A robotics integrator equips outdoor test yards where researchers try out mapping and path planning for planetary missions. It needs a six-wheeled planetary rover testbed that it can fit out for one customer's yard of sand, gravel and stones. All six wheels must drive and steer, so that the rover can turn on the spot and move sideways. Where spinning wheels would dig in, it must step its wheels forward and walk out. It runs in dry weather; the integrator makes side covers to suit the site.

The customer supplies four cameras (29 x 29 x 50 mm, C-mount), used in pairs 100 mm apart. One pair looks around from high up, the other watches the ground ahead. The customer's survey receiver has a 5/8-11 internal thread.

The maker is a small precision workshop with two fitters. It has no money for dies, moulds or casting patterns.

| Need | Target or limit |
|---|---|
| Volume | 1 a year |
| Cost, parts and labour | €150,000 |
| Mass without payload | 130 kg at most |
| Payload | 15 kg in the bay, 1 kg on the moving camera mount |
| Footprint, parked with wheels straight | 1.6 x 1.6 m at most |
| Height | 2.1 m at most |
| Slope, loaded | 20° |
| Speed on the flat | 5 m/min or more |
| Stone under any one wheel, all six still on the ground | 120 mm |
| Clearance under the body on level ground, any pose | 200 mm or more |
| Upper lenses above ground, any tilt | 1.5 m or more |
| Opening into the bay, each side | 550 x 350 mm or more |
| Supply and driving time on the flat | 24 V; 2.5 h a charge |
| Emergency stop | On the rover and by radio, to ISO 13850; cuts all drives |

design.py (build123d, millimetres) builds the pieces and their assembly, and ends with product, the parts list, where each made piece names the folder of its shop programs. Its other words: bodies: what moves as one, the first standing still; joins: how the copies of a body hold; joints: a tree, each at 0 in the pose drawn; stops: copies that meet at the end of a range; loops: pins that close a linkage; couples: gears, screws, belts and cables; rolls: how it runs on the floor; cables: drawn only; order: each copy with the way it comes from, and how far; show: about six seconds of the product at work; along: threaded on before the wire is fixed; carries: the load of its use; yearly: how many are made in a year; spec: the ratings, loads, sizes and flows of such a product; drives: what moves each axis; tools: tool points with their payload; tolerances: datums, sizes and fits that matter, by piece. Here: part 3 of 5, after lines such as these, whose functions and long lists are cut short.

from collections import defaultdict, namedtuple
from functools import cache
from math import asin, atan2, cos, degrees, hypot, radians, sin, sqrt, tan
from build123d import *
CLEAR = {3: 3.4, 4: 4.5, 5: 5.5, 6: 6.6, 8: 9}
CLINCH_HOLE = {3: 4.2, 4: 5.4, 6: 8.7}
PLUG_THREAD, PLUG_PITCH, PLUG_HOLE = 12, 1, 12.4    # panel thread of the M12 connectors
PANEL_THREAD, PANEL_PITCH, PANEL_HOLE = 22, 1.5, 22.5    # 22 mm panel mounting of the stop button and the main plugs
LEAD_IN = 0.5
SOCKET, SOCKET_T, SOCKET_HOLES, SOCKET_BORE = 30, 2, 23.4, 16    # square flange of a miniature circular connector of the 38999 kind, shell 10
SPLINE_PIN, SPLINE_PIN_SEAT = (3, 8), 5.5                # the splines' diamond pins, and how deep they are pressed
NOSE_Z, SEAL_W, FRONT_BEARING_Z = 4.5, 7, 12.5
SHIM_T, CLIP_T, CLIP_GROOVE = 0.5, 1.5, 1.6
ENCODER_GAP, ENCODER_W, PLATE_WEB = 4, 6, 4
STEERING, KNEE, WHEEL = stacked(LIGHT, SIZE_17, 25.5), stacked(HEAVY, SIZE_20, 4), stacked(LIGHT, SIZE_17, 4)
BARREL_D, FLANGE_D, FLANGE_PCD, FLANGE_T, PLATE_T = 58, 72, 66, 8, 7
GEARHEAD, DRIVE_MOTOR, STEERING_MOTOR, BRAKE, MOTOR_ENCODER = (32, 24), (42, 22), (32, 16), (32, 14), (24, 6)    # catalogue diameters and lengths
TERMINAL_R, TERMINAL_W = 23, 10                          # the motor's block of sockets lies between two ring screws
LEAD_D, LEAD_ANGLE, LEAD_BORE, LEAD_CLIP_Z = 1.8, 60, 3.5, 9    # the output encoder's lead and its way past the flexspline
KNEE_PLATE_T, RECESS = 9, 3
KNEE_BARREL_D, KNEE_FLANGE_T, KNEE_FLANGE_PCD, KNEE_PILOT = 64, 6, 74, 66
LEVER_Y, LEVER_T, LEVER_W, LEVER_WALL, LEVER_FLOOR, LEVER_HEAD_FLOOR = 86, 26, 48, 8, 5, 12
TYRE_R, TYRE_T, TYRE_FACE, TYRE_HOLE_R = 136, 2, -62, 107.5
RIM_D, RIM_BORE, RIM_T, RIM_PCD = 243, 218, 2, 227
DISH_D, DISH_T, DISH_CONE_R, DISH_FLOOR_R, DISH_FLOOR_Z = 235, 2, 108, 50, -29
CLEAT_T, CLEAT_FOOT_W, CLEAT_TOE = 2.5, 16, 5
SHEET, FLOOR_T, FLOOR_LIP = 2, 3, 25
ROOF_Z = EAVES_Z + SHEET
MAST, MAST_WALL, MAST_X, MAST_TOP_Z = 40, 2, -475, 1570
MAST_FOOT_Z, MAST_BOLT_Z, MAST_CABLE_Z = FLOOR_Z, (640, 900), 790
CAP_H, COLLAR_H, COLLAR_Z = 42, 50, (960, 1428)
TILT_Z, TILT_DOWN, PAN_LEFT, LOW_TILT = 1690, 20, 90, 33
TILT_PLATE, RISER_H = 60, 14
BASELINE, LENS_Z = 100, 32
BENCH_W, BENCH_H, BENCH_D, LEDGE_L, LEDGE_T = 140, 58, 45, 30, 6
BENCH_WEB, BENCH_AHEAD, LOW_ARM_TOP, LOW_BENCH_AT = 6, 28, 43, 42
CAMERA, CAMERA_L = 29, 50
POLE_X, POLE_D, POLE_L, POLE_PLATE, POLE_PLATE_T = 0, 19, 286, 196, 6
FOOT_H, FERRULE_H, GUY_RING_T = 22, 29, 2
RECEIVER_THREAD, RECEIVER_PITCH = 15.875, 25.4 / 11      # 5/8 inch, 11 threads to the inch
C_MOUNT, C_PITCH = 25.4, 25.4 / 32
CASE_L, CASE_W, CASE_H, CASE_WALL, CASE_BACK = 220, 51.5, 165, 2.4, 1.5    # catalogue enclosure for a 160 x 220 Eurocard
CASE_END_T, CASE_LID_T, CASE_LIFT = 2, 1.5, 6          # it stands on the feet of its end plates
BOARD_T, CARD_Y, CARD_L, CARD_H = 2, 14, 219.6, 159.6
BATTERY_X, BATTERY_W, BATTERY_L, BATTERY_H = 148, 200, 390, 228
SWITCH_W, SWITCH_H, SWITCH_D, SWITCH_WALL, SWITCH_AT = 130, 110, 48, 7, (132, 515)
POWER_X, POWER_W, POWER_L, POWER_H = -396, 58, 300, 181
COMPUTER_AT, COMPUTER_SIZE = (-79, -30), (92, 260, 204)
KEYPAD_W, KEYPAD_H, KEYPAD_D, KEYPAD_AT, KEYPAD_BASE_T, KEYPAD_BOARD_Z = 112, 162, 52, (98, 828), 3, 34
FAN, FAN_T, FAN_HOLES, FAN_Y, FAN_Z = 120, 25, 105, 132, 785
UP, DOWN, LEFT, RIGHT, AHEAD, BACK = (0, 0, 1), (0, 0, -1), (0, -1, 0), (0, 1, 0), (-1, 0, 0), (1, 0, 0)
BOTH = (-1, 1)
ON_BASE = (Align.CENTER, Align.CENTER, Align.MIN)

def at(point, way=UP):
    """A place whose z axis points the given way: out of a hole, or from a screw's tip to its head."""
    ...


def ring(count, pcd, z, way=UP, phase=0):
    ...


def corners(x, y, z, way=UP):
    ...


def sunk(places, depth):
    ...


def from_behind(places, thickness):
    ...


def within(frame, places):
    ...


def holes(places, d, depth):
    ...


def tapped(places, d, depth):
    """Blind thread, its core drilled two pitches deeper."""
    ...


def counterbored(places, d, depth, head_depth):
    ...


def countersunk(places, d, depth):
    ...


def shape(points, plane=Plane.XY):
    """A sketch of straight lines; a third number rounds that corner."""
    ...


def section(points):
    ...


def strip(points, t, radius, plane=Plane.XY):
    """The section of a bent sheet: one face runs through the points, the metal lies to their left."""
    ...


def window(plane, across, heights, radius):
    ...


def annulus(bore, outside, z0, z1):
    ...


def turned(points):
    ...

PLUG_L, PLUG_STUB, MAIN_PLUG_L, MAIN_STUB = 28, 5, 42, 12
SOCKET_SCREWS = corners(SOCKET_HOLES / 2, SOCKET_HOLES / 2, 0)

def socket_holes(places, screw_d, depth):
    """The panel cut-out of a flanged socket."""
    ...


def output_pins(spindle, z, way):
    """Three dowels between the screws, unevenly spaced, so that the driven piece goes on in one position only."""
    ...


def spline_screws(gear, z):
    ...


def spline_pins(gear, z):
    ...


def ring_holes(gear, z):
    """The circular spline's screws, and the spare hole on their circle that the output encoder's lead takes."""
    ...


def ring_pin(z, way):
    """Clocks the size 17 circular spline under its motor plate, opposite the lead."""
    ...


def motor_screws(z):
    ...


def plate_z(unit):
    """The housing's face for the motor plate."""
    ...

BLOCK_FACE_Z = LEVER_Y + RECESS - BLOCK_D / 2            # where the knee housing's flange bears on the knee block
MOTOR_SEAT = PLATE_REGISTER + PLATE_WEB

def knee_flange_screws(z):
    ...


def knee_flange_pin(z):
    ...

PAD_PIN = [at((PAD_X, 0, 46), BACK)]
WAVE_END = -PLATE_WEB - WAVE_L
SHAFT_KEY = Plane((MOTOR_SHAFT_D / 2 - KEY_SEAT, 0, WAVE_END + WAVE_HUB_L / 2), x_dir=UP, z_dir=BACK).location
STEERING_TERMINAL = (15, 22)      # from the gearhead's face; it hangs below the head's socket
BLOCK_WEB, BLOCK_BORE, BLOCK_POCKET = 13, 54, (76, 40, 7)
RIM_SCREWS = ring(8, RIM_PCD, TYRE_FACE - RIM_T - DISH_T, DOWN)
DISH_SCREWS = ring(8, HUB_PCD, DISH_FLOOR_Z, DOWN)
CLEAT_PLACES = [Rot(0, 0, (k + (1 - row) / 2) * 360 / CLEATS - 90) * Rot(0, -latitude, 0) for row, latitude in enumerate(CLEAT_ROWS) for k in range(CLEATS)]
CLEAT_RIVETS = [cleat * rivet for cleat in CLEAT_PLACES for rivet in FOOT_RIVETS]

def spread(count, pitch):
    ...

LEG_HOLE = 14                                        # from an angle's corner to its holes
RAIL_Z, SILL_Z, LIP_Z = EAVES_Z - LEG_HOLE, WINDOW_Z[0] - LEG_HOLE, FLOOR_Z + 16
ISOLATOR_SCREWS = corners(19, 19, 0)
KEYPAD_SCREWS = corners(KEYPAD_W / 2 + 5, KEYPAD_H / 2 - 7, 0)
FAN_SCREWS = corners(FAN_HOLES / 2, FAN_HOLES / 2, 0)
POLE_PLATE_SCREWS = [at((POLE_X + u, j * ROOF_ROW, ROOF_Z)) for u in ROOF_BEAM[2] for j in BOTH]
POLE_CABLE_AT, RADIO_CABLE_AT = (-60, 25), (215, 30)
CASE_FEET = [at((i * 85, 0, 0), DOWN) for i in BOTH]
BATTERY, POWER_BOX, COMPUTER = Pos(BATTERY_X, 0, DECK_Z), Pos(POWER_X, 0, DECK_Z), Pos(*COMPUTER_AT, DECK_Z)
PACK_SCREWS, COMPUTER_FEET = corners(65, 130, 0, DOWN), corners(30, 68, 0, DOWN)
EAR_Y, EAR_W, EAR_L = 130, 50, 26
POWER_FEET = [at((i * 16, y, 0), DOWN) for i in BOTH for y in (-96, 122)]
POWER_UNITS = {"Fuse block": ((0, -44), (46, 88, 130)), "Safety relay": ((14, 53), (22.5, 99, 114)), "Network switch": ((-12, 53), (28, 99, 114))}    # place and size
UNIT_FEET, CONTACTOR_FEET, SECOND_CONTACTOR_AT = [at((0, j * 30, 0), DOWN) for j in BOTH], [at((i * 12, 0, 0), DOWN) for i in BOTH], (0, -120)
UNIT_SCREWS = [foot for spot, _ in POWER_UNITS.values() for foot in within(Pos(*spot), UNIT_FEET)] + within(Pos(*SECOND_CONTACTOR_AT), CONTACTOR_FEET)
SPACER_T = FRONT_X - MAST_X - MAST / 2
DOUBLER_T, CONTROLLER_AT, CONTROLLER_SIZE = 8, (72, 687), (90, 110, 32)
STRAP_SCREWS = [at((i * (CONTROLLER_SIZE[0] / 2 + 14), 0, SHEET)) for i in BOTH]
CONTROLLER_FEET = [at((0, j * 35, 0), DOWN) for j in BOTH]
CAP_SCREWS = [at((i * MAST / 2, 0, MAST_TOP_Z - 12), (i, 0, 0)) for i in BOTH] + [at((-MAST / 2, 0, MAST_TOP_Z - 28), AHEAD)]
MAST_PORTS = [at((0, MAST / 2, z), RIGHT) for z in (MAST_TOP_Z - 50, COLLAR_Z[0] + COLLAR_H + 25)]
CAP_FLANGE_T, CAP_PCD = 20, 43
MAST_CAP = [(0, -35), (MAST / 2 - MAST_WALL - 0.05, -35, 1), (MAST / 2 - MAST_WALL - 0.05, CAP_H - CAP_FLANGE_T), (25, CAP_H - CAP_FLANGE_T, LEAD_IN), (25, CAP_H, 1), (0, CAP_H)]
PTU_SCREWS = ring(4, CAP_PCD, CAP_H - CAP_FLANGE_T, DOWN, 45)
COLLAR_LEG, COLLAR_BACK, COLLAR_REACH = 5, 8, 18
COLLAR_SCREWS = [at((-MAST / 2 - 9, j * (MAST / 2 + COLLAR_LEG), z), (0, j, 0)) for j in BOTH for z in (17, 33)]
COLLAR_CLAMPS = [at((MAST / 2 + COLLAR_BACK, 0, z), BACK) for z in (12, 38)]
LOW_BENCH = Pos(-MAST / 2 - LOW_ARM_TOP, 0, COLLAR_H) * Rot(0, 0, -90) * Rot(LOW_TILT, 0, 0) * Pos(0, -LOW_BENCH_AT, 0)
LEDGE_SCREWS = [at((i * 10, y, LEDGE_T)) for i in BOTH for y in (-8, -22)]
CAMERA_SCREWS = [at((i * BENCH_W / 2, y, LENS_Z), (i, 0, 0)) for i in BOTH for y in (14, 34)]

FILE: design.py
RISER_SCREWS = corners(10, 10, RISER_H)
CHEEK_T, CHEEK_PIVOT, CHEEK_SLOT_R, CHEEK_POSTS = 3, (-72, 42), 34, [(-99, 43), (-166, 42)]
ARM_WINDOW = ((-64, -42), (8, COLLAR_H - 8))
CHEEK_SCREWS = [CHEEK_PIVOT, (CHEEK_PIVOT[0], CHEEK_PIVOT[1] - CHEEK_SLOT_R)]
CHEEK_POST = [(0, 0), (4, 0, 0.3), (4, MAST, 0.3), (0, MAST)]


@cache
def make_mast():
    with BuildPart() as part:
        with BuildSketch(Plane.XY.offset(MAST_FOOT_Z)):
            RectangleRounded(MAST, MAST, 2)
            Rectangle(MAST - 2 * MAST_WALL, MAST - 2 * MAST_WALL, mode=Mode.SUBTRACT)
        extrude(amount=MAST_TOP_Z - MAST_FOOT_Z)
        holes([at((MAST / 2, 0, z), BACK) for z in MAST_BOLT_Z], CLEAR[8], MAST_WALL)
        holes([at((MAST / 2, 0, LIP_Z), BACK)], CLEAR[6], MAST_WALL)
        holes([at((-MAST / 2, 0, z), AHEAD) for z in (LIP_Z, *MAST_BOLT_Z)], 15, MAST_WALL)    # for the key
        holes([at((MAST / 2, 0, MAST_CABLE_Z), BACK)], 24, MAST_WALL)
        holes(MAST_PORTS, 22, MAST_WALL)
        holes(CAP_SCREWS, CLEAR[4], MAST_WALL)
    return part.part


@cache
def make_mast_spacer():
    with BuildPart() as part:
        extrude(window(Plane.XY, (-MAST / 2, MAST / 2), (MAST_FOOT_Z, MAST_BOLT_Z[1] + 30), 3), SPACER_T)
        holes([at((0, z, SPACER_T)) for z in MAST_BOLT_Z], CLEAR[8], SPACER_T)
        holes([at((0, LIP_Z, SPACER_T))], CLEAR[6], SPACER_T)
        holes([at((0, MAST_CABLE_Z, SPACER_T))], 24, SPACER_T)
        stations = sorted((LIP_Z, MAST_CABLE_Z, *MAST_BOLT_Z))
        for low, high in zip(stations, stations[1:]):
            extrude(window(Plane.XY, (-12, 12), (low + 25, high - 25), 6), SPACER_T, mode=Mode.SUBTRACT)    # for lightness
    return part.part


@cache
def make_mast_doubler():
    low, top, wing, (u, z) = MAST_BOLT_Z[0] - 20, MAST_BOLT_Z[1] + 20, CONTROLLER_SIZE[0] / 2 + 24, CONTROLLER_AT
    with BuildPart() as part:
        extrude(shape([(-35, low, 6), (u + wing, low, 6), (u + wing, z + 50, 6), (35, z + 50, 10), (35, top, 6), (-35, top, 6)]), DOUBLER_T)
        holes([at((0, bolt, DOUBLER_T)) for bolt in MAST_BOLT_Z], 8, DOUBLER_T)
        holes([at((0, MAST_CABLE_Z, DOUBLER_T))], 24, DOUBLER_T)
        extrude(window(Plane.XY, (u - 36, u + 42), (z - 24, z + 24), 8), DOUBLER_T, mode=Mode.SUBTRACT)    # behind the controller, for lightness
        holes(within(Pos(u, z, DOUBLER_T - SHEET), STRAP_SCREWS), 4, DOUBLER_T)
        countersunk(within(Pos(u, z), CONTROLLER_FEET), 4, DOUBLER_T)
    return part.part


@cache
def make_controller_strap():
    w, h = CONTROLLER_SIZE[0] / 2 + 0.3 + SHEET, CONTROLLER_SIZE[2]
    with BuildPart() as part:
        extrude(strip([(-w - 19, 0), (SHEET - w, 0), (SHEET - w, h), (w - SHEET, h), (w - SHEET, 0), (w + 19, 0)], SHEET, SHEET, Plane.XZ), 8, both=True)
        holes(STRAP_SCREWS, CLEAR[4], SHEET)
    return part.part


@cache
def make_mast_cap():
    with BuildPart() as part:
        revolve(section(MAST_CAP), Axis.Z)
        holes(PTU_SCREWS, CLEAR[3], CAP_FLANGE_T)
        tapped(within(Pos(0, 0, -MAST_TOP_Z), sunk(CAP_SCREWS, MAST_WALL)), 4, 10)
    return part.part


@cache
def make_collar():
    w, x0, x1 = MAST / 2, -MAST / 2 - COLLAR_REACH, MAST / 2 + COLLAR_BACK
    with BuildPart() as part:
        extrude(shape([(x0, -w - COLLAR_LEG), (x1, -w - COLLAR_LEG, 1), (x1, w + COLLAR_LEG, 1), (x0, w + COLLAR_LEG), (x0, w), (w + 0.5, w), (w + 0.5, -w), (x0, -w)]), COLLAR_H)
        holes(COLLAR_SCREWS, CLEAR[4], COLLAR_LEG)
        holes(COLLAR_CLAMPS, 6, COLLAR_BACK)
    return part.part


@cache
def make_low_arm():
    x0, top, tip = -MAST / 2, -MAST / 2 - LOW_ARM_TOP, 3
    nose = top - (COLLAR_H - tip) / tan(radians(LOW_TILT))
    with BuildPart() as part:
        extrude(shape([(x0, 0), (x0, COLLAR_H), (top, COLLAR_H), (nose, tip), (nose, 0)], Plane.XZ), MAST / 2, both=True)
        tapped(sunk(COLLAR_SCREWS, COLLAR_LEG), 4, 9)
        tapped(within(LOW_BENCH, sunk(LEDGE_SCREWS, LEDGE_T)), 4, 7.5)
    return part.part


@cache
def make_upper_arm():
    with BuildPart() as part:
        extrude(shape([(-MAST / 2, 0), (-MAST / 2, COLLAR_H), (-80, COLLAR_H, 6), (-80, 0, 6)], Plane.XZ), MAST / 2, both=True)
        extrude(window(Plane.XZ, *ARM_WINDOW, 6), MAST / 2, both=True, mode=Mode.SUBTRACT)
        tapped(sunk(COLLAR_SCREWS, COLLAR_LEG) + [at((x, j * MAST / 2, z), (0, j, 0)) for x, z in CHEEK_SCREWS for j in BOTH], 4, 9)
    return part.part


@cache
def make_bracket_cheek():
    with BuildPart() as part:
        with BuildSketch():
            add(shape([(-64, 51, 4), (-174, 47, 3), (-174, 38, 3), (-78, -7, 10), (-64, -1, 4)]))
            with BuildLine() as path:
                CenterArc(CHEEK_PIVOT, CHEEK_SLOT_R, -90, -40)
            SlotArc(path.wire(), CLEAR[4], mode=Mode.SUBTRACT)
            with Locations(CHEEK_PIVOT, *CHEEK_POSTS):
                Circle(CLEAR[4] / 2, mode=Mode.SUBTRACT)
        extrude(amount=CHEEK_T)
    return part.part


@cache
def make_cheek_post():
    with BuildPart() as part:
        revolve(section(CHEEK_POST), Axis.Z)
        tapped([at((0, 0, 0), DOWN), at((0, 0, MAST))], 4, 9)
    return part.part


@cache
def make_stereo_bench():
    """-y is ahead: a braced bulkhead with a camera pocket at each end, guard ears on top and a foot in front."""
    w, h, wall = BENCH_W / 2, BENCH_H, BASELINE / 2 + CAMERA / 2
    half = [(36, 0), (w, 8), (w, h - 4, 6), (w + 8, h + 10, 3), (w + 1, h + 15, 3), (w - 14, h, 6)]
    with BuildPart() as part:
        extrude(shape(half + [(-p[0], *p[1:]) for p in half[::-1]], Plane.XZ), -BENCH_D)
        with Locations((0, BENCH_D / 2, h)):
            Box(2 * BENCH_W, BENCH_D - 16, h, align=ON_BASE, mode=Mode.SUBTRACT)
        with Locations((0, -LEDGE_L / 2, 0)):
            Box(36, LEDGE_L, LEDGE_T, align=ON_BASE)
        back = Plane.XZ.offset(-BENCH_D)
        for across, heights in (((-wall, 34 - wall), (12, 52)), ((wall - 34, wall), (12, 52)), ((-26, 26), (8, 53))):
            extrude(window(back, across, heights, 5.5), BENCH_D - BENCH_WEB, mode=Mode.SUBTRACT)
        for triangle in ([(-19, 51), (19, 51), (0, 33)], [(-24, 50), (-24, 14), (-4, 30)], [(24, 50), (24, 14), (4, 30)]):
            extrude(shape([(*p, 3) for p in triangle], Plane.XZ), -BENCH_WEB, mode=Mode.SUBTRACT)
        holes([at((i * BASELINE / 2, 0, LENS_Z), LEFT) for i in BOTH], 28, BENCH_WEB)
        holes(LEDGE_SCREWS, CLEAR[4], LEDGE_T)
        holes(CAMERA_SCREWS, CLEAR[3], w - wall)
    return part.part

@cache
def make_riser():
    with BuildPart() as part:
        extrude(shape([(-18, -BENCH_AHEAD - LEDGE_L, 3), (18, -BENCH_AHEAD - LEDGE_L, 3), (34, -BENCH_AHEAD, 3), (34, 17, 3), (-34, 17, 3), (-34, -BENCH_AHEAD, 3)]), RISER_H)
        counterbored(RISER_SCREWS, 4, RISER_H, RISER_H - 6)
        tapped(within(Pos(0, -BENCH_AHEAD, RISER_H - LEDGE_T), LEDGE_SCREWS), 4, 7.5)
    return part.part


# ================================================================ receiver pole
POLE_BORE = POLE_D - 4
FOOT_R, FOOT_FLANGE_T, FOOT_NECK_R, FOOT_FLATS = 19, 9, 10.5, 19
FOOT_SCREWS = ring(4, 29, FOOT_FLANGE_T, UP, 45)
POLE_FOOT = [(0, 0), (FOOT_R, 0, LEAD_IN), (FOOT_R, FOOT_FLANGE_T, LEAD_IN), (FOOT_NECK_R, FOOT_FLANGE_T), (FOOT_NECK_R, FOOT_H, LEAD_IN),
             (POLE_BORE / 2 - 0.03, FOOT_H), (POLE_BORE / 2 - 0.03, FOOT_H + 25, 1), (0, FOOT_H + 25)]
POLE_FERRULE = [(0, -25), (POLE_BORE / 2 - 0.03, -25, 1), (POLE_BORE / 2 - 0.03, 0), (10, 0, LEAD_IN), (10, FERRULE_H, LEAD_IN), (6.4, FERRULE_H), (6.4, FERRULE_H + 4),
                (RECEIVER_THREAD / 2, FERRULE_H + 4), (RECEIVER_THREAD / 2, FERRULE_H + 18, 1.5), (0, FERRULE_H + 18)]
GUY_R = 22
GUY_HOLES = ring(3, 2 * GUY_R, GUY_RING_T)


@cache
def make_pole_plate():
    with BuildPart() as part:
        with BuildSketch():
            RectangleRounded(POLE_PLATE, POLE_PLATE, 3)
        extrude(amount=POLE_PLATE_T)
        holes(within(Pos(-POLE_X, 0, POLE_PLATE_T - ROOF_Z), POLE_PLATE_SCREWS), CLEAR[4], POLE_PLATE_T)
        holes([at((POLE_CABLE_AT[0] - POLE_X, POLE_CABLE_AT[1], POLE_PLATE_T))], 10, POLE_PLATE_T)
        holes(sunk(FOOT_SCREWS, FOOT_FLANGE_T - POLE_PLATE_T), 3, POLE_PLATE_T)
    return part.part


@cache
def make_pole_foot():
    with BuildPart() as part:
        revolve(section(POLE_FOOT), Axis.Z)
        with BuildSketch(Plane.XY.offset(FOOT_FLANGE_T)):
            Circle(FOOT_R)
            RegularPolygon(FOOT_FLATS / 2, 6, major_radius=False, mode=Mode.SUBTRACT)
        extrude(amount=FOOT_H - FOOT_FLANGE_T, mode=Mode.SUBTRACT)
        holes(FOOT_SCREWS, CLEAR[3], FOOT_FLANGE_T)
    return part.part


@cache
def make_pole():
    return turned(annulus(POLE_BORE, POLE_D, 0, POLE_L))


@cache
def make_pole_ferrule():
    return turned(POLE_FERRULE)


@cache
def make_guy_ring():
    with BuildPart() as part:
        with BuildSketch():
            Circle(15)
            with PolarLocations(GUY_R / 2, len(GUY_HOLES)):
                SlotCenterToCenter(GUY_R, 11)
            Circle(8.1, mode=Mode.SUBTRACT)
        extrude(amount=GUY_RING_T)
        holes(GUY_HOLES, 5, GUY_RING_T)
    return part.part


# ================================================================ equipment cases
CASE_MID, CASE_LID_Y = CASE_LIFT + CASE_H / 2, CASE_BACK - CASE_W / 2
CASE_PLUGS = [at((i * 22, CASE_LID_Y, z), LEFT) for i in BOTH for z in (102, 52)]
CASE_PORT, CASE_BOSS, CASE_LIP = (21.5, 78), 8.5, 3    # the screw ports in its corners, and the lips that the lid slides behind
CASE_END_SCREWS = corners(*CASE_PORT, CASE_END_T)
CASE_INLET = at((-12, 29, CASE_END_T))    # the supply comes in between the lid and the modules
MODULES, MODULE_SIZE = [(i * 77, y) for i in BOTH for y in (50, 0, -50)], (55, 46, 15)
MOTOR_SOCKET, FEEDBACK_SOCKET, SUPPLY_SOCKET, BUS_SOCKET = (42, 15), (42, -11), (0, 58), (0, 22.5)    # the first two from each module's row


def case_end(i):
    """An end plate's place: y up and z out of the case."""
    return Plane((i * CASE_L / 2, 0, CASE_MID), x_dir=(0, i, 0), z_dir=(i, 0, 0)).location


CASE_SUPPLY = case_end(1) * CASE_INLET
CASE_THREADS = [place for i in BOTH for place in within(case_end(i), sunk(CASE_END_SCREWS, CASE_END_T))]


@cache
def make_driver_case():
    """The body of the bought enclosure, open toward the sockets: grooved top and bottom, a slot for the card and one for the lid, and a screw port in each corner."""
    w, h = CASE_W / 2, CASE_H / 2
    with BuildPart() as part:
        with BuildSketch(Plane.YZ * Pos(0, CASE_MID)):
            RectangleRounded(CASE_W, CASE_H, 3)
            with BuildSketch(mode=Mode.SUBTRACT):
                Rectangle(CASE_W - 2 * CASE_BACK, CASE_H - 2 * CASE_WALL)
                with GridLocations(CASE_W - CASE_BOSS, CASE_H - CASE_BOSS, 2, 2):
                    Rectangle(CASE_BOSS, CASE_BOSS, mode=Mode.SUBTRACT)
                with Locations(*[(y, j * (h - CASE_WALL)) for y in (CARD_Y - 1, CARD_Y + BOARD_T + 1) for j in BOTH]):
                    Rectangle(1.6, 5, mode=Mode.SUBTRACT)
            with Locations(*[(CASE_LID_T - w, j * (h - CASE_BOSS)) for j in BOTH]):
                Rectangle(2 * CASE_LID_T, 2 * CASE_LIP)
                with Locations((2 * CASE_LID_T - 0.5, 0)):
                    Rectangle(2 * CASE_LID_T - 1, 2 * CASE_LIP)
            with Locations((-w, 0)):
                Rectangle(2 * CASE_BOSS, CASE_H - 2 * (CASE_BOSS + CASE_LIP), mode=Mode.SUBTRACT)
            with Locations((CASE_LID_Y + CASE_LID_T / 2 + 0.1, 0)):
                Rectangle(CASE_LID_T + 0.2, CASE_H - 2 * CASE_BOSS, mode=Mode.SUBTRACT)
            with GridLocations(10, CASE_H, 4, 2):
                Rectangle(3, 1.6, mode=Mode.SUBTRACT)
        extrude(amount=CASE_L / 2, both=True)
        holes(CASE_THREADS, 3, 10)
    return part.part


@cache
def make_case_lid():
    """It takes the place of the enclosure's plain sliding side, and carries the legs' sockets."""
    half = CASE_H / 2 - CASE_BOSS
    with BuildPart() as part:
        extrude(window(Plane.XZ.offset(-CASE_LID_Y), (-CARD_L / 2, CARD_L / 2), (CASE_MID - half, CASE_MID + half - 0.4), 1), -CASE_LID_T)
        socket_holes(CASE_PLUGS, CLINCH_HOLE[3], CASE_LID_T)
    return part.part


@cache
def make_case_end():
    """Its foot is folded in under the enclosure, and is screwed to the floor from below"""
    foot = case_end(1).inverse() * CASE_FEET[1]
    with BuildPart() as part:
        extrude(strip([(-CASE_MID, foot.position.Z - 8), (-CASE_MID, CASE_END_T), (CASE_H / 2, CASE_END_T)][::-1], CASE_END_T, CASE_END_T, Plane.YZ), CASE_W / 2, both=True)
        fillet(part.edges().group_by(Axis.Y)[-1].filter_by(Axis.Z), 3)
        holes(CASE_END_SCREWS, CLEAR[3], CASE_END_T)
        holes([foot], CLINCH_HOLE[4], CASE_END_T)
    return part.part


@cache
def make_case_inlet_end():
    with BuildPart() as part:
        add(make_case_end())
        holes([CASE_INLET], PLUG_HOLE, CASE_END_T)
    return part.part


@cache
def make_driver_board():
    with BuildPart() as part:
        Box(CARD_L, CARD_H, BOARD_T, align=ON_BASE)
    return part.part


LID_T, LID_LIP, LID_SCREW_DROP = 3, 22, 14
BATTERY_SIZE, POWER_SIZE = (BATTERY_W, BATTERY_L, BATTERY_H), (POWER_W, POWER_L, POWER_H)
SWITCH_BOX = Pos(SWITCH_AT[0], -BATTERY_L / 2, SWITCH_AT[1]) * Rot(90, 0, 0)
SWITCH_BACK = 4
SWITCH_FEET = [at((x, y, SWITCH_BACK)) for x, y in ((-50, -40), (50, -40), (0, 40))]
SWITCH_INLET = at((-30, -36, SWITCH_BACK))
CONTACTOR_AT, FUSE_AT = (20, -16), (-24, 4)
SWITCH_PART_SCREWS = [at((x + i * u, y + i * v, 0), DOWN) for (x, y), u, v in ((CONTACTOR_AT, 12, 0), (FUSE_AT, 0, 14)) for i in BOTH]
SWITCH_LID_SCREWS = [at((x, y, SWITCH_D)) for x in spread(3, SWITCH_W / 2 - 4) for y in spread(3, SWITCH_H / 2 - 4) if x or y]
STOP_PLUG = at((34, SWITCH_H / 2, SWITCH_D / 2 + 2), RIGHT)
SWITCH_PLUGS = [at((-34, SWITCH_H / 2, SWITCH_D / 2 + 2), RIGHT), at((-SWITCH_W / 2, 8, SWITCH_D / 2 + 2), AHEAD)]
SWITCH_LAMPS = [at((x, SWITCH_H / 2, SWITCH_D / 2 + 8), RIGHT) for x in (-9, 9)]
HANDLE_SPAN, HANDLE_Y = 112, 140
HANDLE_SCREWS = corners(HANDLE_SPAN / 2, HANDLE_Y, BATTERY_H, DOWN)
POWER_PLUGS = [at((0, y, POWER_H + LID_T)) for y in spread(9, 30.5)]
POWER_INLET, POWER_OUTLETS = POWER_PLUGS[1], POWER_PLUGS[:1] + POWER_PLUGS[2:]
OUTLET_PLUGS = ["Straight plug", "Radio plug", "Fan plug", "Fan plug", "Computer plug", "Pan-tilt plug", "Straight plug", "Straight plug"]
SERVICE_SOCKET = at((0, -POWER_L / 2, 135), LEFT)
WALL_UNITS = {"Precharger": Pos(-122, 150) * Rot(180, 0, 0), "Converter": Pos(127, 127) * Rot(180, 0, 0)}    # inside the side that faces the bay
WALL_UNIT_SIZE, WALL_UNIT_FEET = (36, 46, 20), [at((0, j * 12, 0), DOWN) for j in BOTH]


def lid_screws(width, length, height):
    return [at((i * (width / 2 - 14), j * (length / 2 + LID_T), height - LID_SCREW_DROP), (0, j, 0)) for i in BOTH for j in BOTH]


def tub(width, length, height):
    """Bottom and both ends of a welded sheet case."""
    with BuildPart() as part:
        top = height - LID_T
        extrude(strip([(-length / 2, top), (-length / 2, 0), (length / 2, 0), (length / 2, top)], SHEET, SHEET, Plane.YZ), width / 2 - SHEET, both=True)
        holes(lid_screws(width, length, height), CLINCH_HOLE[4], LID_T + SHEET)
    return part.part


def tub_side(width, length, height):
    with BuildPart() as part:
        extrude(window(Plane.XY, (-length / 2, length / 2), (0, height), 2 * SHEET), SHEET)
    return part.part


def tub_lid(width, length, height):
    with BuildPart() as part:
        low = height - LID_LIP
        extrude(strip([(-length / 2, low), (-length / 2, height), (length / 2, height), (length / 2, low)], LID_T, LID_T, Plane.YZ), width / 2, both=True)
        holes(lid_screws(width, length, height), CLEAR[4], LID_T)
    return part.part


@cache
def make_battery_tub():
    on_end = BATTERY.inverse() * SWITCH_BOX
    with BuildPart() as part:
        add(tub(*BATTERY_SIZE))
        holes(PACK_SCREWS, CLEAR[6], SHEET)
        holes(within(on_end, SWITCH_FEET), CLINCH_HOLE[4], SWITCH_BACK + SHEET)
        holes([on_end * SWITCH_INLET], 14, SWITCH_BACK + SHEET)
    return part.part


@cache
def make_battery_side():
    """Two ears are bent out of its lower edge, so that the case is screwed down from above."""
    root = 4 * SHEET
    with BuildPart() as part:
        add(tub_side(*BATTERY_SIZE))
        for i in BOTH:
            with Locations((i * EAR_Y, 0, 0)):
                Box(EAR_W + 2 * SHEET, 2 * root, 2 * SHEET, mode=Mode.SUBTRACT)
            extrude(strip([(0, EAR_L), (0, 0), (root, 0)], SHEET, SHEET, Plane.YZ.offset(i * EAR_Y)), EAR_W / 2, both=True)
        holes([at((i * EAR_Y, SHEET, SHEET + LEG_HOLE), RIGHT) for i in BOTH], CLEAR[6], SHEET)
    return part.part


@cache
def make_battery_lid():
    with BuildPart() as part:
        add(tub_lid(*BATTERY_SIZE))
        holes(HANDLE_SCREWS, CLEAR[5], LID_T)
    return part.part


@cache
def make_power_tub():
    with BuildPart() as part:
        add(tub(*POWER_SIZE))
        holes(POWER_FEET, CLINCH_HOLE[4], SHEET)
        holes(UNIT_SCREWS, CLEAR[4], SHEET)
        holes([SERVICE_SOCKET], PLUG_HOLE, SHEET)
    return part.part


@cache
def make_power_side():
    with BuildPart() as part:
        add(tub_side(*POWER_SIZE))
        holes([foot for unit in WALL_UNITS.values() for foot in within(unit, sunk(WALL_UNIT_FEET, -SHEET))], CLEAR[4], SHEET)
    return part.part


@cache
def make_power_back():
    return tub_side(*POWER_SIZE)


@cache
def make_power_lid():
    with BuildPart() as part:
        add(tub_lid(*POWER_SIZE))
        holes(POWER_OUTLETS, PLUG_HOLE, LID_T)
        holes([POWER_INLET], PANEL_HOLE, LID_T)
    return part.part


@cache
def make_switch_box():
    with BuildPart() as part:
        with BuildSketch():
            RectangleRounded(SWITCH_W, SWITCH_H, 3)
        extrude(amount=SWITCH_D)
        with BuildSketch(Plane.XY.offset(SWITCH_BACK)):
            RectangleRounded(SWITCH_W - 2 * SWITCH_WALL, SWITCH_H - 2 * SWITCH_WALL, 8)
        extrude(amount=SWITCH_D, mode=Mode.SUBTRACT)
        holes(SWITCH_FEET, CLEAR[4], SWITCH_BACK)
        holes([SWITCH_INLET], 14, SWITCH_BACK)
        countersunk(SWITCH_PART_SCREWS, 4, SWITCH_BACK)
        tapped(SWITCH_LID_SCREWS, 3, 7.5)
        holes(SWITCH_PLUGS, PANEL_HOLE, SWITCH_WALL)
        holes([STOP_PLUG] + SWITCH_LAMPS, PLUG_THREAD, SWITCH_WALL)
    return part.part


@cache
def make_switch_lid():
    with BuildPart() as part:
        with BuildSketch():
            RectangleRounded(SWITCH_W, SWITCH_H, 3)
        extrude(amount=SHEET)
        holes(sunk(SWITCH_LID_SCREWS, SWITCH_D - SHEET), CLEAR[3], SHEET)
    return part.part


KEYS = [(x, y) for y in (3, -27, -56) for x in spread(3, 37) if x or y < 0]
KEY_LAMPS = [(-15, y) for y in (10, 3, -4, -11)]
DISPLAY_Y, DISPLAY_SIZE = 56, (64, 17)
KEYPAD_WALL, KEYPAD_CARD = 3, (96, 138)
KEYPAD_POSTS = corners(KEYPAD_W / 2 - 6.5, KEYPAD_H / 2 - 6.5, 0, DOWN)
CARD_SCREWS = [at((i * 18.5, -41.5, KEYPAD_BOARD_Z), DOWN) for i in BOTH]
FACE_SCREWS = [at((i * 38, y, KEYPAD_D)) for i in BOTH for y in (65, 26)]    # round the display, through the board
CARD_HOLES = CARD_SCREWS + from_behind(FACE_SCREWS, KEYPAD_D - KEYPAD_BOARD_Z)
KEYPAD_SOCKET = (18.5, -60)
KEYPAD_PLUG = at((26, -KEYPAD_H / 2, 14), LEFT)


@cache
def make_keypad_case():
    face, top = KEYPAD_D - KEYPAD_WALL, KEYPAD_BOARD_Z + BOARD_T
    with BuildPart() as part:
        with BuildSketch():
            RectangleRounded(KEYPAD_W, KEYPAD_H, 3)
        extrude(amount=KEYPAD_D)
        chamfer(part.edges().group_by(Axis.Z)[-1], 1)
        with BuildSketch():
            Rectangle(KEYPAD_W - 2 * KEYPAD_WALL, KEYPAD_H - 2 * KEYPAD_WALL)
            with Locations(*[(p.position.X, p.position.Y) for p in KEYPAD_POSTS]):
                RectangleRounded(8, 8, 2, mode=Mode.SUBTRACT)
        extrude(amount=face, mode=Mode.SUBTRACT)
        with Locations(*[(p.position.X, p.position.Y, top) for p in CARD_HOLES]):
            Cylinder(3.75, face - top, align=ON_BASE)
        holes(sunk(CARD_SCREWS, BOARD_T), 2.3, 11)
        countersunk(FACE_SCREWS, 3, KEYPAD_D - top)
        holes(KEYPAD_POSTS, 4, 7)    # for heat-set inserts
        holes([at((*p, KEYPAD_D)) for p in KEYS], 16.5, KEYPAD_WALL)
        holes([at((*p, KEYPAD_D)) for p in KEY_LAMPS], 4.5, KEYPAD_WALL)
        with Locations((0, DISPLAY_Y, KEYPAD_D)):
            Box(DISPLAY_SIZE[0] + 1, DISPLAY_SIZE[1] + 1, 2 * KEYPAD_WALL, mode=Mode.SUBTRACT)
        holes([KEYPAD_PLUG], PLUG_HOLE, KEYPAD_WALL)
    return part.part


@cache
def make_keypad_base():
    with BuildPart() as part:
        with BuildSketch():
            RectangleRounded(KEYPAD_W + 22, KEYPAD_H, 3)
        extrude(amount=KEYPAD_BASE_T)
        holes(sunk(KEYPAD_SCREWS, -KEYPAD_BASE_T), CLEAR[4], KEYPAD_BASE_T)
        countersunk(KEYPAD_POSTS, 3, KEYPAD_BASE_T)
    return part.part


@cache
def make_keypad_board():
    with BuildPart() as part:
        Box(*KEYPAD_CARD, BOARD_T, align=ON_BASE)
        holes(sunk(CARD_HOLES, -KEYPAD_BOARD_Z), 3.2, BOARD_T)
    return part.part


# ================================================================ bought units, drawn from outside
@cache
def make_block(length, width, height, edge, feet=(), d=4, depth=9):
    """A closed unit that stands on z = 0, with tapped holes underneath."""
    with BuildPart() as part:
        Box(length, width, height, align=ON_BASE)
        chamfer(part.edges().group_by(Axis.Z)[-1], edge)
        if feet:
            holes([at((*p, 0), DOWN) for p in feet], d, depth)
    return part.part


def plan(places):
    return tuple((round(p.position.X, 3), round(p.position.Y, 3)) for p in places)


def make_power_unit(piece):
    return make_block(*POWER_UNITS[piece][1], 2, plan(UNIT_FEET))


PTU_Z, PTU_BASE_H, PTU_PLUG = MAST_TOP_Z + CAP_H, 44, (104, 0, 24)


@cache
def make_pan_tilt_base():
    with BuildPart() as part:
        Box(46, 46, PTU_BASE_H, align=ON_BASE)
        for x, size in ((41, (36, 38, 36)), (62, (6, 32, 30)), (78, (26, 18, 22))):
            with Locations((x, 0, PTU_PLUG[2])):
                Box(*size)
        with Locations((PTU_PLUG[0] - 7, 0, PTU_PLUG[2])):
            Cylinder(6, 14, rotation=(0, 90, 0))
        with Locations(*[(82, 0, PTU_PLUG[2] + k * 12.5) for k in BOTH]):    # the plug's thumbscrews
            Cylinder(2.2, 36, rotation=(0, 90, 0))
        holes([at((0, 0, PTU_BASE_H))], 20.06, 12)
        holes(ring(4, CAP_PCD, 0, DOWN, 45), 3, 8)
    return part.part


@cache
def make_pan_body():
    axis = TILT_Z - PTU_Z
    with BuildPart() as part:
        with Locations((0, 0, PTU_BASE_H + 0.1)):
            Box(32, 40, axis + 30 - PTU_BASE_H, align=ON_BASE)
            Cylinder(10, 12, align=(Align.CENTER, Align.CENTER, Align.MAX))
        with Locations((0, 38, PTU_BASE_H + 2)):
            Box(32, 36, 34, align=ON_BASE)
        holes([at((i * 16, 0, axis), (i, 0, 0)) for i in BOTH], 8.06, 8)
        holes([at((x, -20, axis + z), LEFT) for x, z in ((-13, 13), (13, 13), (0, -3), (-13, -19), (13, -19))], 3.5, 1)    # its cover's sunk screws
    return part.part


@cache
def make_tilt_bracket():
    with BuildPart() as part:
        with BuildSketch(Plane.YZ):
            Polygon((-9, 0), (9, 0), (20, TILT_PLATE), (-20, TILT_PLATE), align=None)
            Circle(9)
        extrude(amount=20.5, both=True)
        with Locations((0, 0, TILT_PLATE - 6)):
            Box(32.2, 60, 80, align=(Align.CENTER, Align.CENTER, Align.MAX), mode=Mode.SUBTRACT)
        with Locations((-14, 0, 0), (14, 0, 0)):
            Cylinder(4, 10, rotation=(0, 90, 0))
        holes(sunk(RISER_SCREWS, RISER_H - TILT_PLATE), 4, 6)
    return part.part


@cache
def make_camera():
    """z is the line of sight, from the front face of its body."""
    with BuildPart() as part:
        Box(CAMERA, CAMERA, CAMERA_L, align=(Align.CENTER, Align.CENTER, Align.MAX))
        Cylinder(13.9, BENCH_WEB, align=ON_BASE)
        with Locations((0, 0, -CAMERA_L - 6)):
            Cylinder(6, 12)
        holes([at((0, 0, BENCH_WEB))], C_MOUNT, 5)
        holes([at((i * CAMERA / 2, 0, BENCH_WEB - y), (i, 0, 0)) for i in BOTH for y in (14, 34)], 3, 6)
    return part.part


@cache
def make_lens():
    return turned([(0, -4), (C_MOUNT / 2, -4), (C_MOUNT / 2, 0), (16, 0), (16, 8), (20, 8, 1), (20, 17), (18.5, 17), (18.5, 21), (21, 21), (21, 34), (24, 36), (31, 42), (31, 50), (29, 50), (22, 41), (0, 43)])


RECEIVER_STEM, RECEIVER_SEAM, WHIP_AT = 66, 153, (3, -31)


@cache
def make_receiver():
    with BuildPart() as part:
        revolve(section([(0, 0), (16, 0, 1), (16, RECEIVER_STEM - 8), (20, RECEIVER_STEM), (46, RECEIVER_STEM, 3), (50, 118), (58, 130), (59.5, RECEIVER_SEAM), (0, RECEIVER_SEAM)]), Axis.Z)
        with Locations((6, -40, 100)):
            Box(40, 24, 54)
        with Locations((6, -52, 104)):
            Box(31, 4, 33, mode=Mode.SUBTRACT)
        holes([at((0, 0, 0), DOWN)], RECEIVER_THREAD, 19)
    return part.part


@cache
def make_radome():
    z = RECEIVER_SEAM
    with BuildPart() as part:
        revolve(shape([(0, z), (59.5, z), (59.5, z + 28, 8), (50, z + 40, 8), (0, z + 42)], Plane.XZ), Axis.Z)
    return part.part


@cache
def make_whip_aerial():
    return turned([(0, 0), (6, 0), (6, -22), (3, -60), (2.5, -190, 1), (0, -190)])


@cache
def make_inertial_unit():
    with BuildPart() as part:
        Box(58, 58, 4, align=ON_BASE)
        Box(42, 58, 22, align=ON_BASE)
        chamfer(part.edges().group_by(Axis.Z)[-1], 3)
        with Locations((0, -36, 11)):
            Cylinder(5, 14, rotation=(90, 0, 0))
        holes([at((i * 25, 0, 4)) for i in BOTH], CLEAR[3], 4)
    return part.part


@cache
def make_radio():
    with BuildPart() as part:
        add(make_block(105, 60, 36, 2, ((-40, 0), (40, 0))))
        with Locations((0, 0, 27)):
            Box(110, 65, 0.8, mode=Mode.SUBTRACT)
            Box(104, 59, 0.8)
        holes(corners(46, 24, 36), 6, 1.5)    # its lid's sunk screws
        with Locations((-62, 0, 16)):
            Cylinder(6, 20, rotation=(0, 90, 0))
        for x, length in ((-52.5, 3), (-59, 9)):    # the gland's collar and its nut
            with BuildSketch(Plane.YZ.offset(x)):
                with Locations((0, 16)):
                    RegularPolygon(7.5, 6, major_radius=False)
            extrude(amount=-length)
    return part.part


@cache
def make_radio_aerial():
    with BuildPart() as part:
        with Locations((14, 0, 0)):
            Cylinder(4.5, 28, rotation=(0, 90, 0))
        with Locations((28, 0, 0)):
            Sphere(5.5)
            Cylinder(4, 84, rotation=(0, 52, 0), align=ON_BASE)
    return part.part


@cache
def make_eye_bolt():
    with BuildPart() as part:
        revolve(section([(0, -8), (2, -8, 0.4), (2, 0), (4.5, 0), (4.5, 3), (2, 4), (0, 4)]), Axis.Z)
        with Locations((0, 0, 9)):
            Torus(5, 1.6, rotation=(0, 90, 0))
    return part.part


@cache
def make_fan():
    with BuildPart() as part:
        with BuildSketch():
            RectangleRounded(FAN, FAN, 6)
        extrude(amount=FAN_T)
        with Locations((0, 0, FAN_T / 2)):
            Box(2 * FAN, 2 * FAN, FAN_T - 8, mode=Mode.SUBTRACT)
        Cylinder(FAN / 2 - 0.5, FAN_T, align=ON_BASE)
        with Locations(*FAN_SCREWS):
            Cylinder(4.5, FAN_T, align=ON_BASE)
        Cylinder(FAN / 2 - 3, FAN_T, align=ON_BASE, mode=Mode.SUBTRACT)
        Cylinder(21, FAN_T, align=ON_BASE)
        with Locations((0, 0, 10)):
            with PolarLocations(37, 7):
                Box(35, 24, 1.2, rotation=(35, 0, 0))
        with BuildSketch(Plane.XY.offset(FAN_T)):
            for r in (52, 44, 36, 28):
                Circle(r)
                Circle(r - 2, mode=Mode.SUBTRACT)
            Rectangle(FAN - 4, 3, rotation=45)
            Rectangle(FAN - 4, 3, rotation=-45)
        extrude(amount=-2)
        holes(sunk(FAN_SCREWS, -FAN_T), CLEAR[4], FAN_T)
    return part.part


@cache
def make_isolator():
    with BuildPart() as part:
        Box(50, 50, 5, align=ON_BASE)
        Cylinder(13, 9, align=ON_BASE)
        Cylinder(18.5, 45, align=(Align.CENTER, Align.CENTER, Align.MAX))
        holes([at((0, 0, 9))], 10.06, 15)
        holes(sunk(ISOLATOR_SCREWS, -5), CLEAR[3], 5)
    return part.part


@cache
def make_isolator_lever():
    with BuildPart() as part:
        with Locations((0, 0, -5.9)):
            Cylinder(5, 16, align=ON_BASE)
        with Locations((0, 0, 9.1)):
            Box(20, 36, 12, align=ON_BASE)
        with Locations(Pos(0, 0, 21.1) * Rot(0, 0, -22) * Pos(0, -25, 0)):
            Box(15, 72, 9, align=ON_BASE)
    return part.part


COMPUTER_PORTS = [at((x, COMPUTER_SIZE[1] / 2 + 16, z), RIGHT) for x, z in [(-32, 100), (20, 132), (20, 110), (4, 152)] + [(-13, 137 - 18 * k) for k in range(4)]]


@cache
def make_computer():
    (w, length, h), fin = COMPUTER_SIZE, 12
    with BuildPart() as part:
        with Locations((-fin / 2, 0, 0)):
            Box(w - fin, length, h - fin, align=ON_BASE)
        for x, z, size in ((-14, 140, (12, 4, 84)), (8, 135, (14, 6, 70)), (8, 60, (16, 6, 50)), (-22, 50, (18, 6, 40))):
            with Locations((x, -length / 2, z)):
                Box(*size, mode=Mode.SUBTRACT)
        for x, z, d in ((12, 183, 12), (27, 177, 5)):    # its sunk power and reset buttons
            holes([at((x, -length / 2, z), LEFT)], d, 2)
        with Locations(*COMPUTER_PORTS):
            Cylinder(6.5, 16, align=(Align.CENTER, Align.CENTER, Align.MAX))
        holes(COMPUTER_FEET, 4, 9)
    return part.part


@cache
def make_computer_heat_sink():
    (w, length, h), fin = COMPUTER_SIZE, 12
    with BuildPart() as part:
        with BuildSketch(Plane.XZ):
            add(shape([(-w / 2, h - fin), (w / 2 - fin, h - fin), (w / 2 - fin, 0), (w / 2, 0), (w / 2, h), (-w / 2, h)]))
            with Locations(*[(x - 4, h) for x in spread(9, 8.5)]):
                Rectangle(5, 18, mode=Mode.SUBTRACT)
            with Locations(*[(w / 2, z + h / 2 - 4) for z in spread(21, 8.5)]):
                Rectangle(18, 5, mode=Mode.SUBTRACT)
        extrude(amount=length / 2, both=True)
    return part.part


@cache
def make_handle():
    half, rise = HANDLE_SPAN / 2, 28
    with BuildPart() as part:
        with BuildLine(Plane.XZ) as path:
            FilletPolyline((-half, 0), (-half, rise), (half, rise), (half, 0), radius=10)
        with BuildSketch():
            with Locations((-half, 0)):
                Circle(4.5)
        sweep(path=path.wire())
        with BuildSketch():
            with Locations(*[(i * (half + 11), 0) for i in BOTH]):
                RectangleRounded(36, 16, 3)
        extrude(amount=3)
        holes([at((i * half, 0, 0), DOWN) for i in BOTH], 5, 12)
    return part.part

@cache
def make_stop_button():
    """22 mm panel thread; the contact block hangs behind it."""
    return turned([(0, -32), (9, -32), (9, -12), (11, -12), (11, 0), (14, 0), (14, 20), (10, 20), (10, 25), (20, 28), (20, 35), (14, 40), (0, 41)])


@cache
def make_panel_lamp():
    return turned([(0, -14), (PLUG_THREAD / 2, -14), (PLUG_THREAD / 2, 0), (7.5, 0), (7.5, 7, 1.5), (0, 7)])


CONTACTOR_H = 36


@cache
def make_contactor():
    with BuildPart() as part:
        revolve(section([(0, 0), (19, 0), (19, CONTACTOR_H, 2), (0, CONTACTOR_H)]), Axis.Z)
        holes(CONTACTOR_FEET, 4, 8)
    return part.part


KEY_RISE = KEYPAD_D - KEYPAD_BOARD_Z - BOARD_T


@cache
def make_key():
    return turned([(0, 0), (8, 0), (8, KEY_RISE + 1.5, 0.5), (6, KEY_RISE + 1.5), (6, KEY_RISE + 3), (3, KEY_RISE + 4), (0, KEY_RISE + 4.2)])


@cache
def make_key_lamp():
    return turned([(0, 0), (2, 0), (2, KEY_RISE + 1, 1), (0, KEY_RISE + 1)])


# ================================================================ how it goes together
PLACES, BODIES, STANDARD = defaultdict(list), {"frame": []}, {}
JOINS, JOINTS, STOPS, LOOPS, COUPLES, DRIVES, GROUPS, CABLES, ROLLING = ([] for _ in range(9))
HERE = Location()


def point(frame, p=(0, 0, 0)):
    return [round(v, 3) for v in (frame * Pos(p)).position]


def heading(frame, way=UP):
    return [round(v, 5) + 0.0 for v in ((frame * Pos(way)).position - frame.position).normalized()]


def standard(kind, norm, size):
    """Cap screws are class 12.9, zinc-flake coated. Every thread without a nylon insert is set with medium thread locker."""
    STANDARD[f"{kind} {size}"] = {"bought": f"{norm} {size}", "finish": {"RIVET": "aluminium", "INSERT": "brass", "ISO4762": "zinc steel", "ORING": "black rubber"}.get(norm, "stainless steel")}
    return f"{kind} {size}"


def cap(d, length):
    return standard("Cap screw", "ISO4762", f"M{d}x{length}")


def button(d, length):
    return standard("Button screw", "ISO7380", f"M{d}x{length}")


def flat_head(d, length):
    return standard("Countersunk screw", "ISO10642", f"M{d}x{length}")


def rivet(d, grip):
    return standard("Rivet", "RIVET", f"{d}x{grip}")


class Group:
    """What is built together on the bench. Places and ways are given in its own frame."""

    def __init__(self, name, frame=HERE, body="frame"):
        self.name, self.frame, self.body, self.steps = name, frame, body, []

    def copies(self, piece, places, body=None):
        first = len(PLACES[piece]) + 1
        PLACES[piece] += within(self.frame, places if isinstance(places, list) else [places])
        names = [f"{piece}-{k}" for k in range(first, len(PLACES[piece]) + 1)]
        BODIES.setdefault(body or self.body, []).extend(names)
        return names

    def step(self, names, way=None, travel=0, **more):
        self.steps.append({"put": names, **({"from": heading(self.frame, way), "travel": travel} if way else {}), **more})

    def put(self, piece, place=HERE, way=None, travel=60, body=None, **more):
        names = self.copies(piece, place, body)
        self.step(names, way, travel, **more)
        return names if isinstance(place, list) else names[0]

    def fit(self, piece, places, travel=25, body=None):
        """Fasteners, each along its own axis; those that point alike go in at one step."""
        names, alike = self.copies(piece, places, body), defaultdict(list)
        for name, place in zip(names, places):
            alike[tuple(heading(place))].append(name)
        for way, batch in alike.items():
            self.step(batch, way, travel)
        return names

    def clinch(self, d, places, sheet, thickness=SHEET):
        JOINS.extend([nut, sheet, "press"] for nut in self.fit(standard("Clinch nut", "CLINCH", f"M{d}"), from_behind(places, thickness), 6))

    def pin(self, d, length, places, depth, into, travel=25, body=None):
        """Dowels, pressed so deep into their holes."""
        JOINS.extend([name, into, "press"] for name in self.fit(standard("Dowel", "ISO2338", f"{d}x{length}"), sunk(places, depth), travel, body))

    def diamond_pins(self, places, into):
        """A keyed punch presses each in with its relief toward the axis: the pilot alone centres the spline, and the lands take torque."""
        radial = [aimed(place, (place.position.X, place.position.Y, 0)) for place in places]
        JOINS.extend([name, into, "press"] for name in self.fit("Diamond pin", sunk(radial, SPLINE_PIN_SEAT)))

    def socket(self, piece, places):
        self.fit(piece, places, 10)
        self.fit(cap(3, 6), [screw for place in places for screw in within(place, sunk(SOCKET_SCREWS, -SOCKET_T))], 45)

    def panel_socket(self, piece, place, wall):
        self.fit(piece, [place], 10)
        self.fit("Socket nut", from_behind([place], wall), 5)

    def add(self, other, way=None, travel=60):
        GROUPS.append({"group": other.name, "steps": other.steps})
        self.step(["@" + other.name], way, travel)


def hinge(name, on, moves, frame, axis=UP, **more):
    JOINTS.append({"name": name, "type": "hinge", "on": on, "moves": moves, "at": point(frame), "axis": heading(frame, axis), **more})


def cable(d, finish, *nodes):
    """Nodes are (body, frame, point) or (body, frame, point, way); without a way the cable runs smoothly through."""
    spots = [Vector(point(node[1], node[2])) for node in nodes]
    through = []
    for k, node in enumerate(nodes):
        smooth = sum(((b - a).normalized() for a, b in zip(spots[max(k - 1, 0):k + 1], spots[max(k - 1, 0) + 1:k + 2])), Vector())
        through.append([node[0], point(node[1], node[2]), heading(node[1], node[3]) if len(node) > 3 else heading(HERE, smooth)])
    CABLES.append({"d": d, "finish": finish, "through": through})


def leaving(place, distance=PLUG_L, body="frame"):
    return (body, place, (0, 0, distance), UP if distance > 0 else DOWN)


def entering(place, distance=PLUG_L, body="frame"):
    return (body, place, (0, 0, distance), DOWN if distance > 0 else UP)


def via(*spots, frame=HERE, body="frame"):
    return [(body, frame, p[:3], *p[3:]) for p in spots]


def aimed(place, way):
    """The place turned about its own z, so that its x points the given way."""
    return Plane(place.position, x_dir=way, z_dir=Plane(place).z_dir).location


PALE, GREY, BLACK, RED = "light grey rubber", "#80848a plastic", "black rubber", "#9c1624 plastic"
# N m rated and peak, and degrees a second, at the joint; the drivers' current limits (2.3, 4.3 and 3.2 A) set the peaks.
ACTUATORS = {"Steering": (22, 45, 15), "Knee": (52, 120, 15), "Wheel": (24, 45, 42)}
CARTRIDGES = {"Steering": (STEERING, "Steering housing", "Output shaft"), "Knee": (KNEE, "Knee housing", "Knee shaft"), "Wheel": (WHEEL, "Drive housing", "Wheel shaft")}
BRAKE_Z = GEARHEAD[1] + DRIVE_MOTOR[1]
SHAFT_WASHER, PIN_WASHER = (3.2, 12, 1), (6.6, 22, 2)


def cartridge(leg, kind, frame, fixed, moving, housing_turn=0, **limits):
    """Gearmotor, strain-wave set, absolute encoder and output shaft in their housing; its flanges and covers go on with liquid sealant."""
    unit, housing_piece, shaft_piece = CARTRIDGES[kind]
    if kind == "Knee" and not leg.startswith("rear"):
        housing_piece = f"{leg.split()[1].capitalize()} knee housing"    # its rib ends the aft swing early
    spindle, gear, joint = unit.spindle, unit.gear, f"{leg} {kind.lower()}"
    rotor, gear_at, face = f"{joint} rotor", Pos(0, 0, unit.spline_z), Pos(0, 0, unit.motor_z)

    def sized(piece):
        return f"Knee {piece.lower()}" if kind == "Knee" else piece

    motor = Group(f"{joint} motor", frame, fixed)
    plate = motor.put("Steering plate" if kind == "Steering" else sized("Motor plate"), face * Pos(0, 0, -PLATE_WEB if kind == "Knee" else -MOTOR_SEAT))
    if kind != "Knee":
        motor.diamond_pins(ring_pin(unit.motor_z - PLATE_WEB, DOWN), plate)
    drive = motor.copies(f"{kind} gearmotor", face) + motor.copies(f"{kind} gearmotor shaft", face, rotor)
    if kind != "Steering":
        drive += motor.copies(f"{kind} brake", face * Pos(0, 0, BRAKE_Z)) + motor.copies(f"{kind} motor encoder", face * Pos(0, 0, BRAKE_Z + BRAKE[1]))
    motor.step(drive, UP, 30)
    motor.fit(flat_head(3, 10), motor_screws(unit.motor_z - PLATE_WEB), 35)
    motor.put("Shaft key", face * SHAFT_KEY, BACK, 10, rotor)
    wave = motor.put(sized("Wave generator"), gear_at, DOWN, 25, rotor)
    motor.fit("Shaft washer", [face * at((0, 0, WAVE_END), DOWN)], 10, rotor)
    motor.fit(cap(3, 8), [face * at((0, 0, WAVE_END - SHAFT_WASHER[2]), DOWN)], 15, rotor)

    # The bearings come apart: the front cone is pressed on the shaft and the cups into the housing, so that no press force passes the rollers.
    output = Group(f"{joint} shaft", frame, moving)
    shaft = output.put(shaft_piece)
    JOINS.append([output.put(sized("Output bearing inner ring"), Pos(0, 0, FRONT_BEARING_Z), UP, 70), shaft, "press"])
    output.diamond_pins(spline_pins(gear, unit.spline_z), shaft)
    output.pin(spindle.pin, spindle.pin_l, output_pins(spindle, 0, DOWN), spindle.pin_l / 2, shaft)

    group = Group(f"{joint} actuator", frame, fixed)
    housing = group.put(housing_piece, Rot(0, 0, housing_turn))
    if kind == "Steering":
        group.pin(6, 16, within(Rot(0, 0, housing_turn), PAD_PIN), 6, housing)
    rear = at((0, 0, unit.rear_z), DOWN)
    for place, way in ((Pos(0, 0, FRONT_BEARING_Z), DOWN), (rear, UP)):
        JOINS.append([group.put(sized("Output bearing outer ring"), place, way, 60), housing, "press"])
    group.add(output, DOWN, 80)
    group.put(sized("Output bearing inner ring"), rear, UP, 60, moving)
    group.put(sized("Bearing shim"), Pos(0, 0, unit.rear_z), UP, 50, moving)
    JOINS.append([group.put(sized("Circlip"), Pos(0, 0, unit.rear_z + SHIM_T), UP, 50, moving), shaft, "snap"])
    JOINS.append([group.put(sized("Lip seal"), Pos(0, 0, NOSE_Z), DOWN, 20), housing, "press"])
    encoder = group.copies(sized("Output encoder stator"), Pos(0, 0, unit.encoder_z)) + group.copies(sized("Output encoder rotor"), Pos(0, 0, unit.encoder_z), moving)
    group.step(encoder, UP, 45)
    JOINS.extend([[encoder[0], housing, "glue"], [encoder[1], shaft, "glue"]])    # steering and knee are zeroed against their stop pins
    if kind != "Knee":
        JOINS.append([group.put("Lead clip", Rot(0, 0, LEAD_ANGLE) * Pos(0, 0, unit.spline_z + LEAD_CLIP_Z), UP, 35), housing, "glue"])
    spline = group.put(sized("Flexspline"), gear_at, UP, 40, moving)
    group.fit(cap(5, 12), spline_screws(gear, unit.spline_z + 3), 45, moving)    # tightened to 9 N m, on degreased faces
    if kind == "Knee":
        block = Group(f"{joint} block", frame, fixed)
        block.pin(3, 10, knee_flange_pin(BLOCK_FACE_Z), 5, block.put("Knee block", Pos(0, 0, LEVER_Y + RECESS)))
        group.add(block, UP, 50)
        group.fit(cap(4, 14), knee_flange_screws(BLOCK_FACE_Z - KNEE_FLANGE_T), 60)
    # The two splines are meshed in the open. The greased wave generator is then turned slowly into the cup by its own motor, its brake lifted from a bench supply.
    group.put(sized("Circular spline"), gear_at, UP, 50)
    group.add(motor, UP, 60)
    if kind == "Knee":
        group.fit(cap(3, 20), ring_holes(gear, unit.motor_z)[0], 90)
    else:
        group.fit(cap(3, 8), ring_holes(gear, plate_z(unit) + PLATE_T - 3.2)[0], 75)

    hinge(joint, fixed, moving, frame, **limits)
    hinge(rotor, fixed, rotor, frame * face)
    COUPLES.append({"follows": rotor, "drive": joint, "ratio": -gear.ratio, "between": [wave, spline], "unit": True})
    DRIVES.append({"joint": joint, "by": drive[:2], **dict(zip(("rated", "peak", "speed"), ACTUATORS[kind])), "brake": kind != "Steering"})

    # The output encoder's lead ends in a keyed plug of 3.1. It is threaded through the circular spline's spare hole in the open, then through the motor plate's, and plugged in beside the motor.
    lane, r = frame * Rot(0, 0, -90 if kind == "Knee" else LEAD_ANGLE), gear.ring_pcd / 2 - 0.6
    start, entry = spindle.encoder_d / 2 - 1, unit.spline_z + gear.length - gear.ring_w - BLOCK_WEB * (kind == "Knee")
    terminal = {"Steering": (3.5, TERMINAL_R - 2, STEERING_TERMINAL[0], UP), "Knee": (0, 0.9 - TERMINAL_R, BRAKE_Z, UP), "Wheel": (0, TERMINAL_R - 0.9, BRAKE_Z, UP)}[kind]
    cable(LEAD_D, BLACK, *via((start, 0, unit.spline_z, UP), (start, 0, entry - 9, UP), (r, 0, entry, UP), (r, 0, unit.motor_z + 1, UP), frame=lane, body=fixed), *via(terminal, frame=frame * face, body=fixed))
    return group


def wheel(leg, frame):
    group = Group(f"{leg} tyre and hub", frame, f"{leg} wheel")
    tyre = group.put("Tyre")
    ROLLING.append([f"{leg} wheel", tyre])
    for place in from_behind(RIM_SCREWS, DISH_T + RIM_T + TYRE_T):
        way_in = [Vector(0, 0, 6), Vector(place.position.X, place.position.Y) * -0.3, Vector(0, 0, -25)]
        path = [[round(length * v, 2) for v in heading(frame, move)] for move in way_in for length in [move.length]]
        JOINS.append([group.put(standard("Clinch nut", "CLINCH", "M3"), place, path=path), tyre, "press"])
    for place in CLEAT_PLACES:
        ROLLING[-1].append(group.put("Cleat", place, heading(place, BACK), 20))
    group.fit(rivet(3, CLEAT_T + TYRE_T), CLEAT_RIVETS, 15)
    group.put("Rim ring", Pos(0, 0, TYRE_FACE - RIM_T), DOWN, 10)
    group.put("Dish", HERE, DOWN, 50)
    group.fit(button(3, 8), RIM_SCREWS, 12)
    group.put("Hub", HERE, UP, 135)
    group.fit(button(3, 8), DISH_SCREWS, 50)
    return group


# Two leads cross each steering joint in service loops, held at their ends only. Both are PUR-jacketed robot cable for 360 degrees of twist a metre, either way.
# The knee's lead is 210 long from plug to grommet. It bows outward, and its last bend lies low enough to be steered under the leg bracket.
KNEE_LEAD, KNEE_LEAD_BEND = [(0, -85, 503, LEFT), (0, -120, 470, DOWN)], 18.5
# The wheel's lead is 450 long from the link's last tie to the lever's plug, and 480 on a rear leg, where it follows the lever under the beam.
# Its points lie outward along the beam from the steering axis, toward the body, and above the leg pin.
SIDE_LOOP = [(-17, 47, 98), (37, 108, 93), (50, 168, 44), (25, 183, -2), (1, 131, -86)]
REAR_LOOP = [(-31, 36, 98), (8, 67, 83), (8, 95, 52), (-43, 108, 9), (-128, 17, -74)]
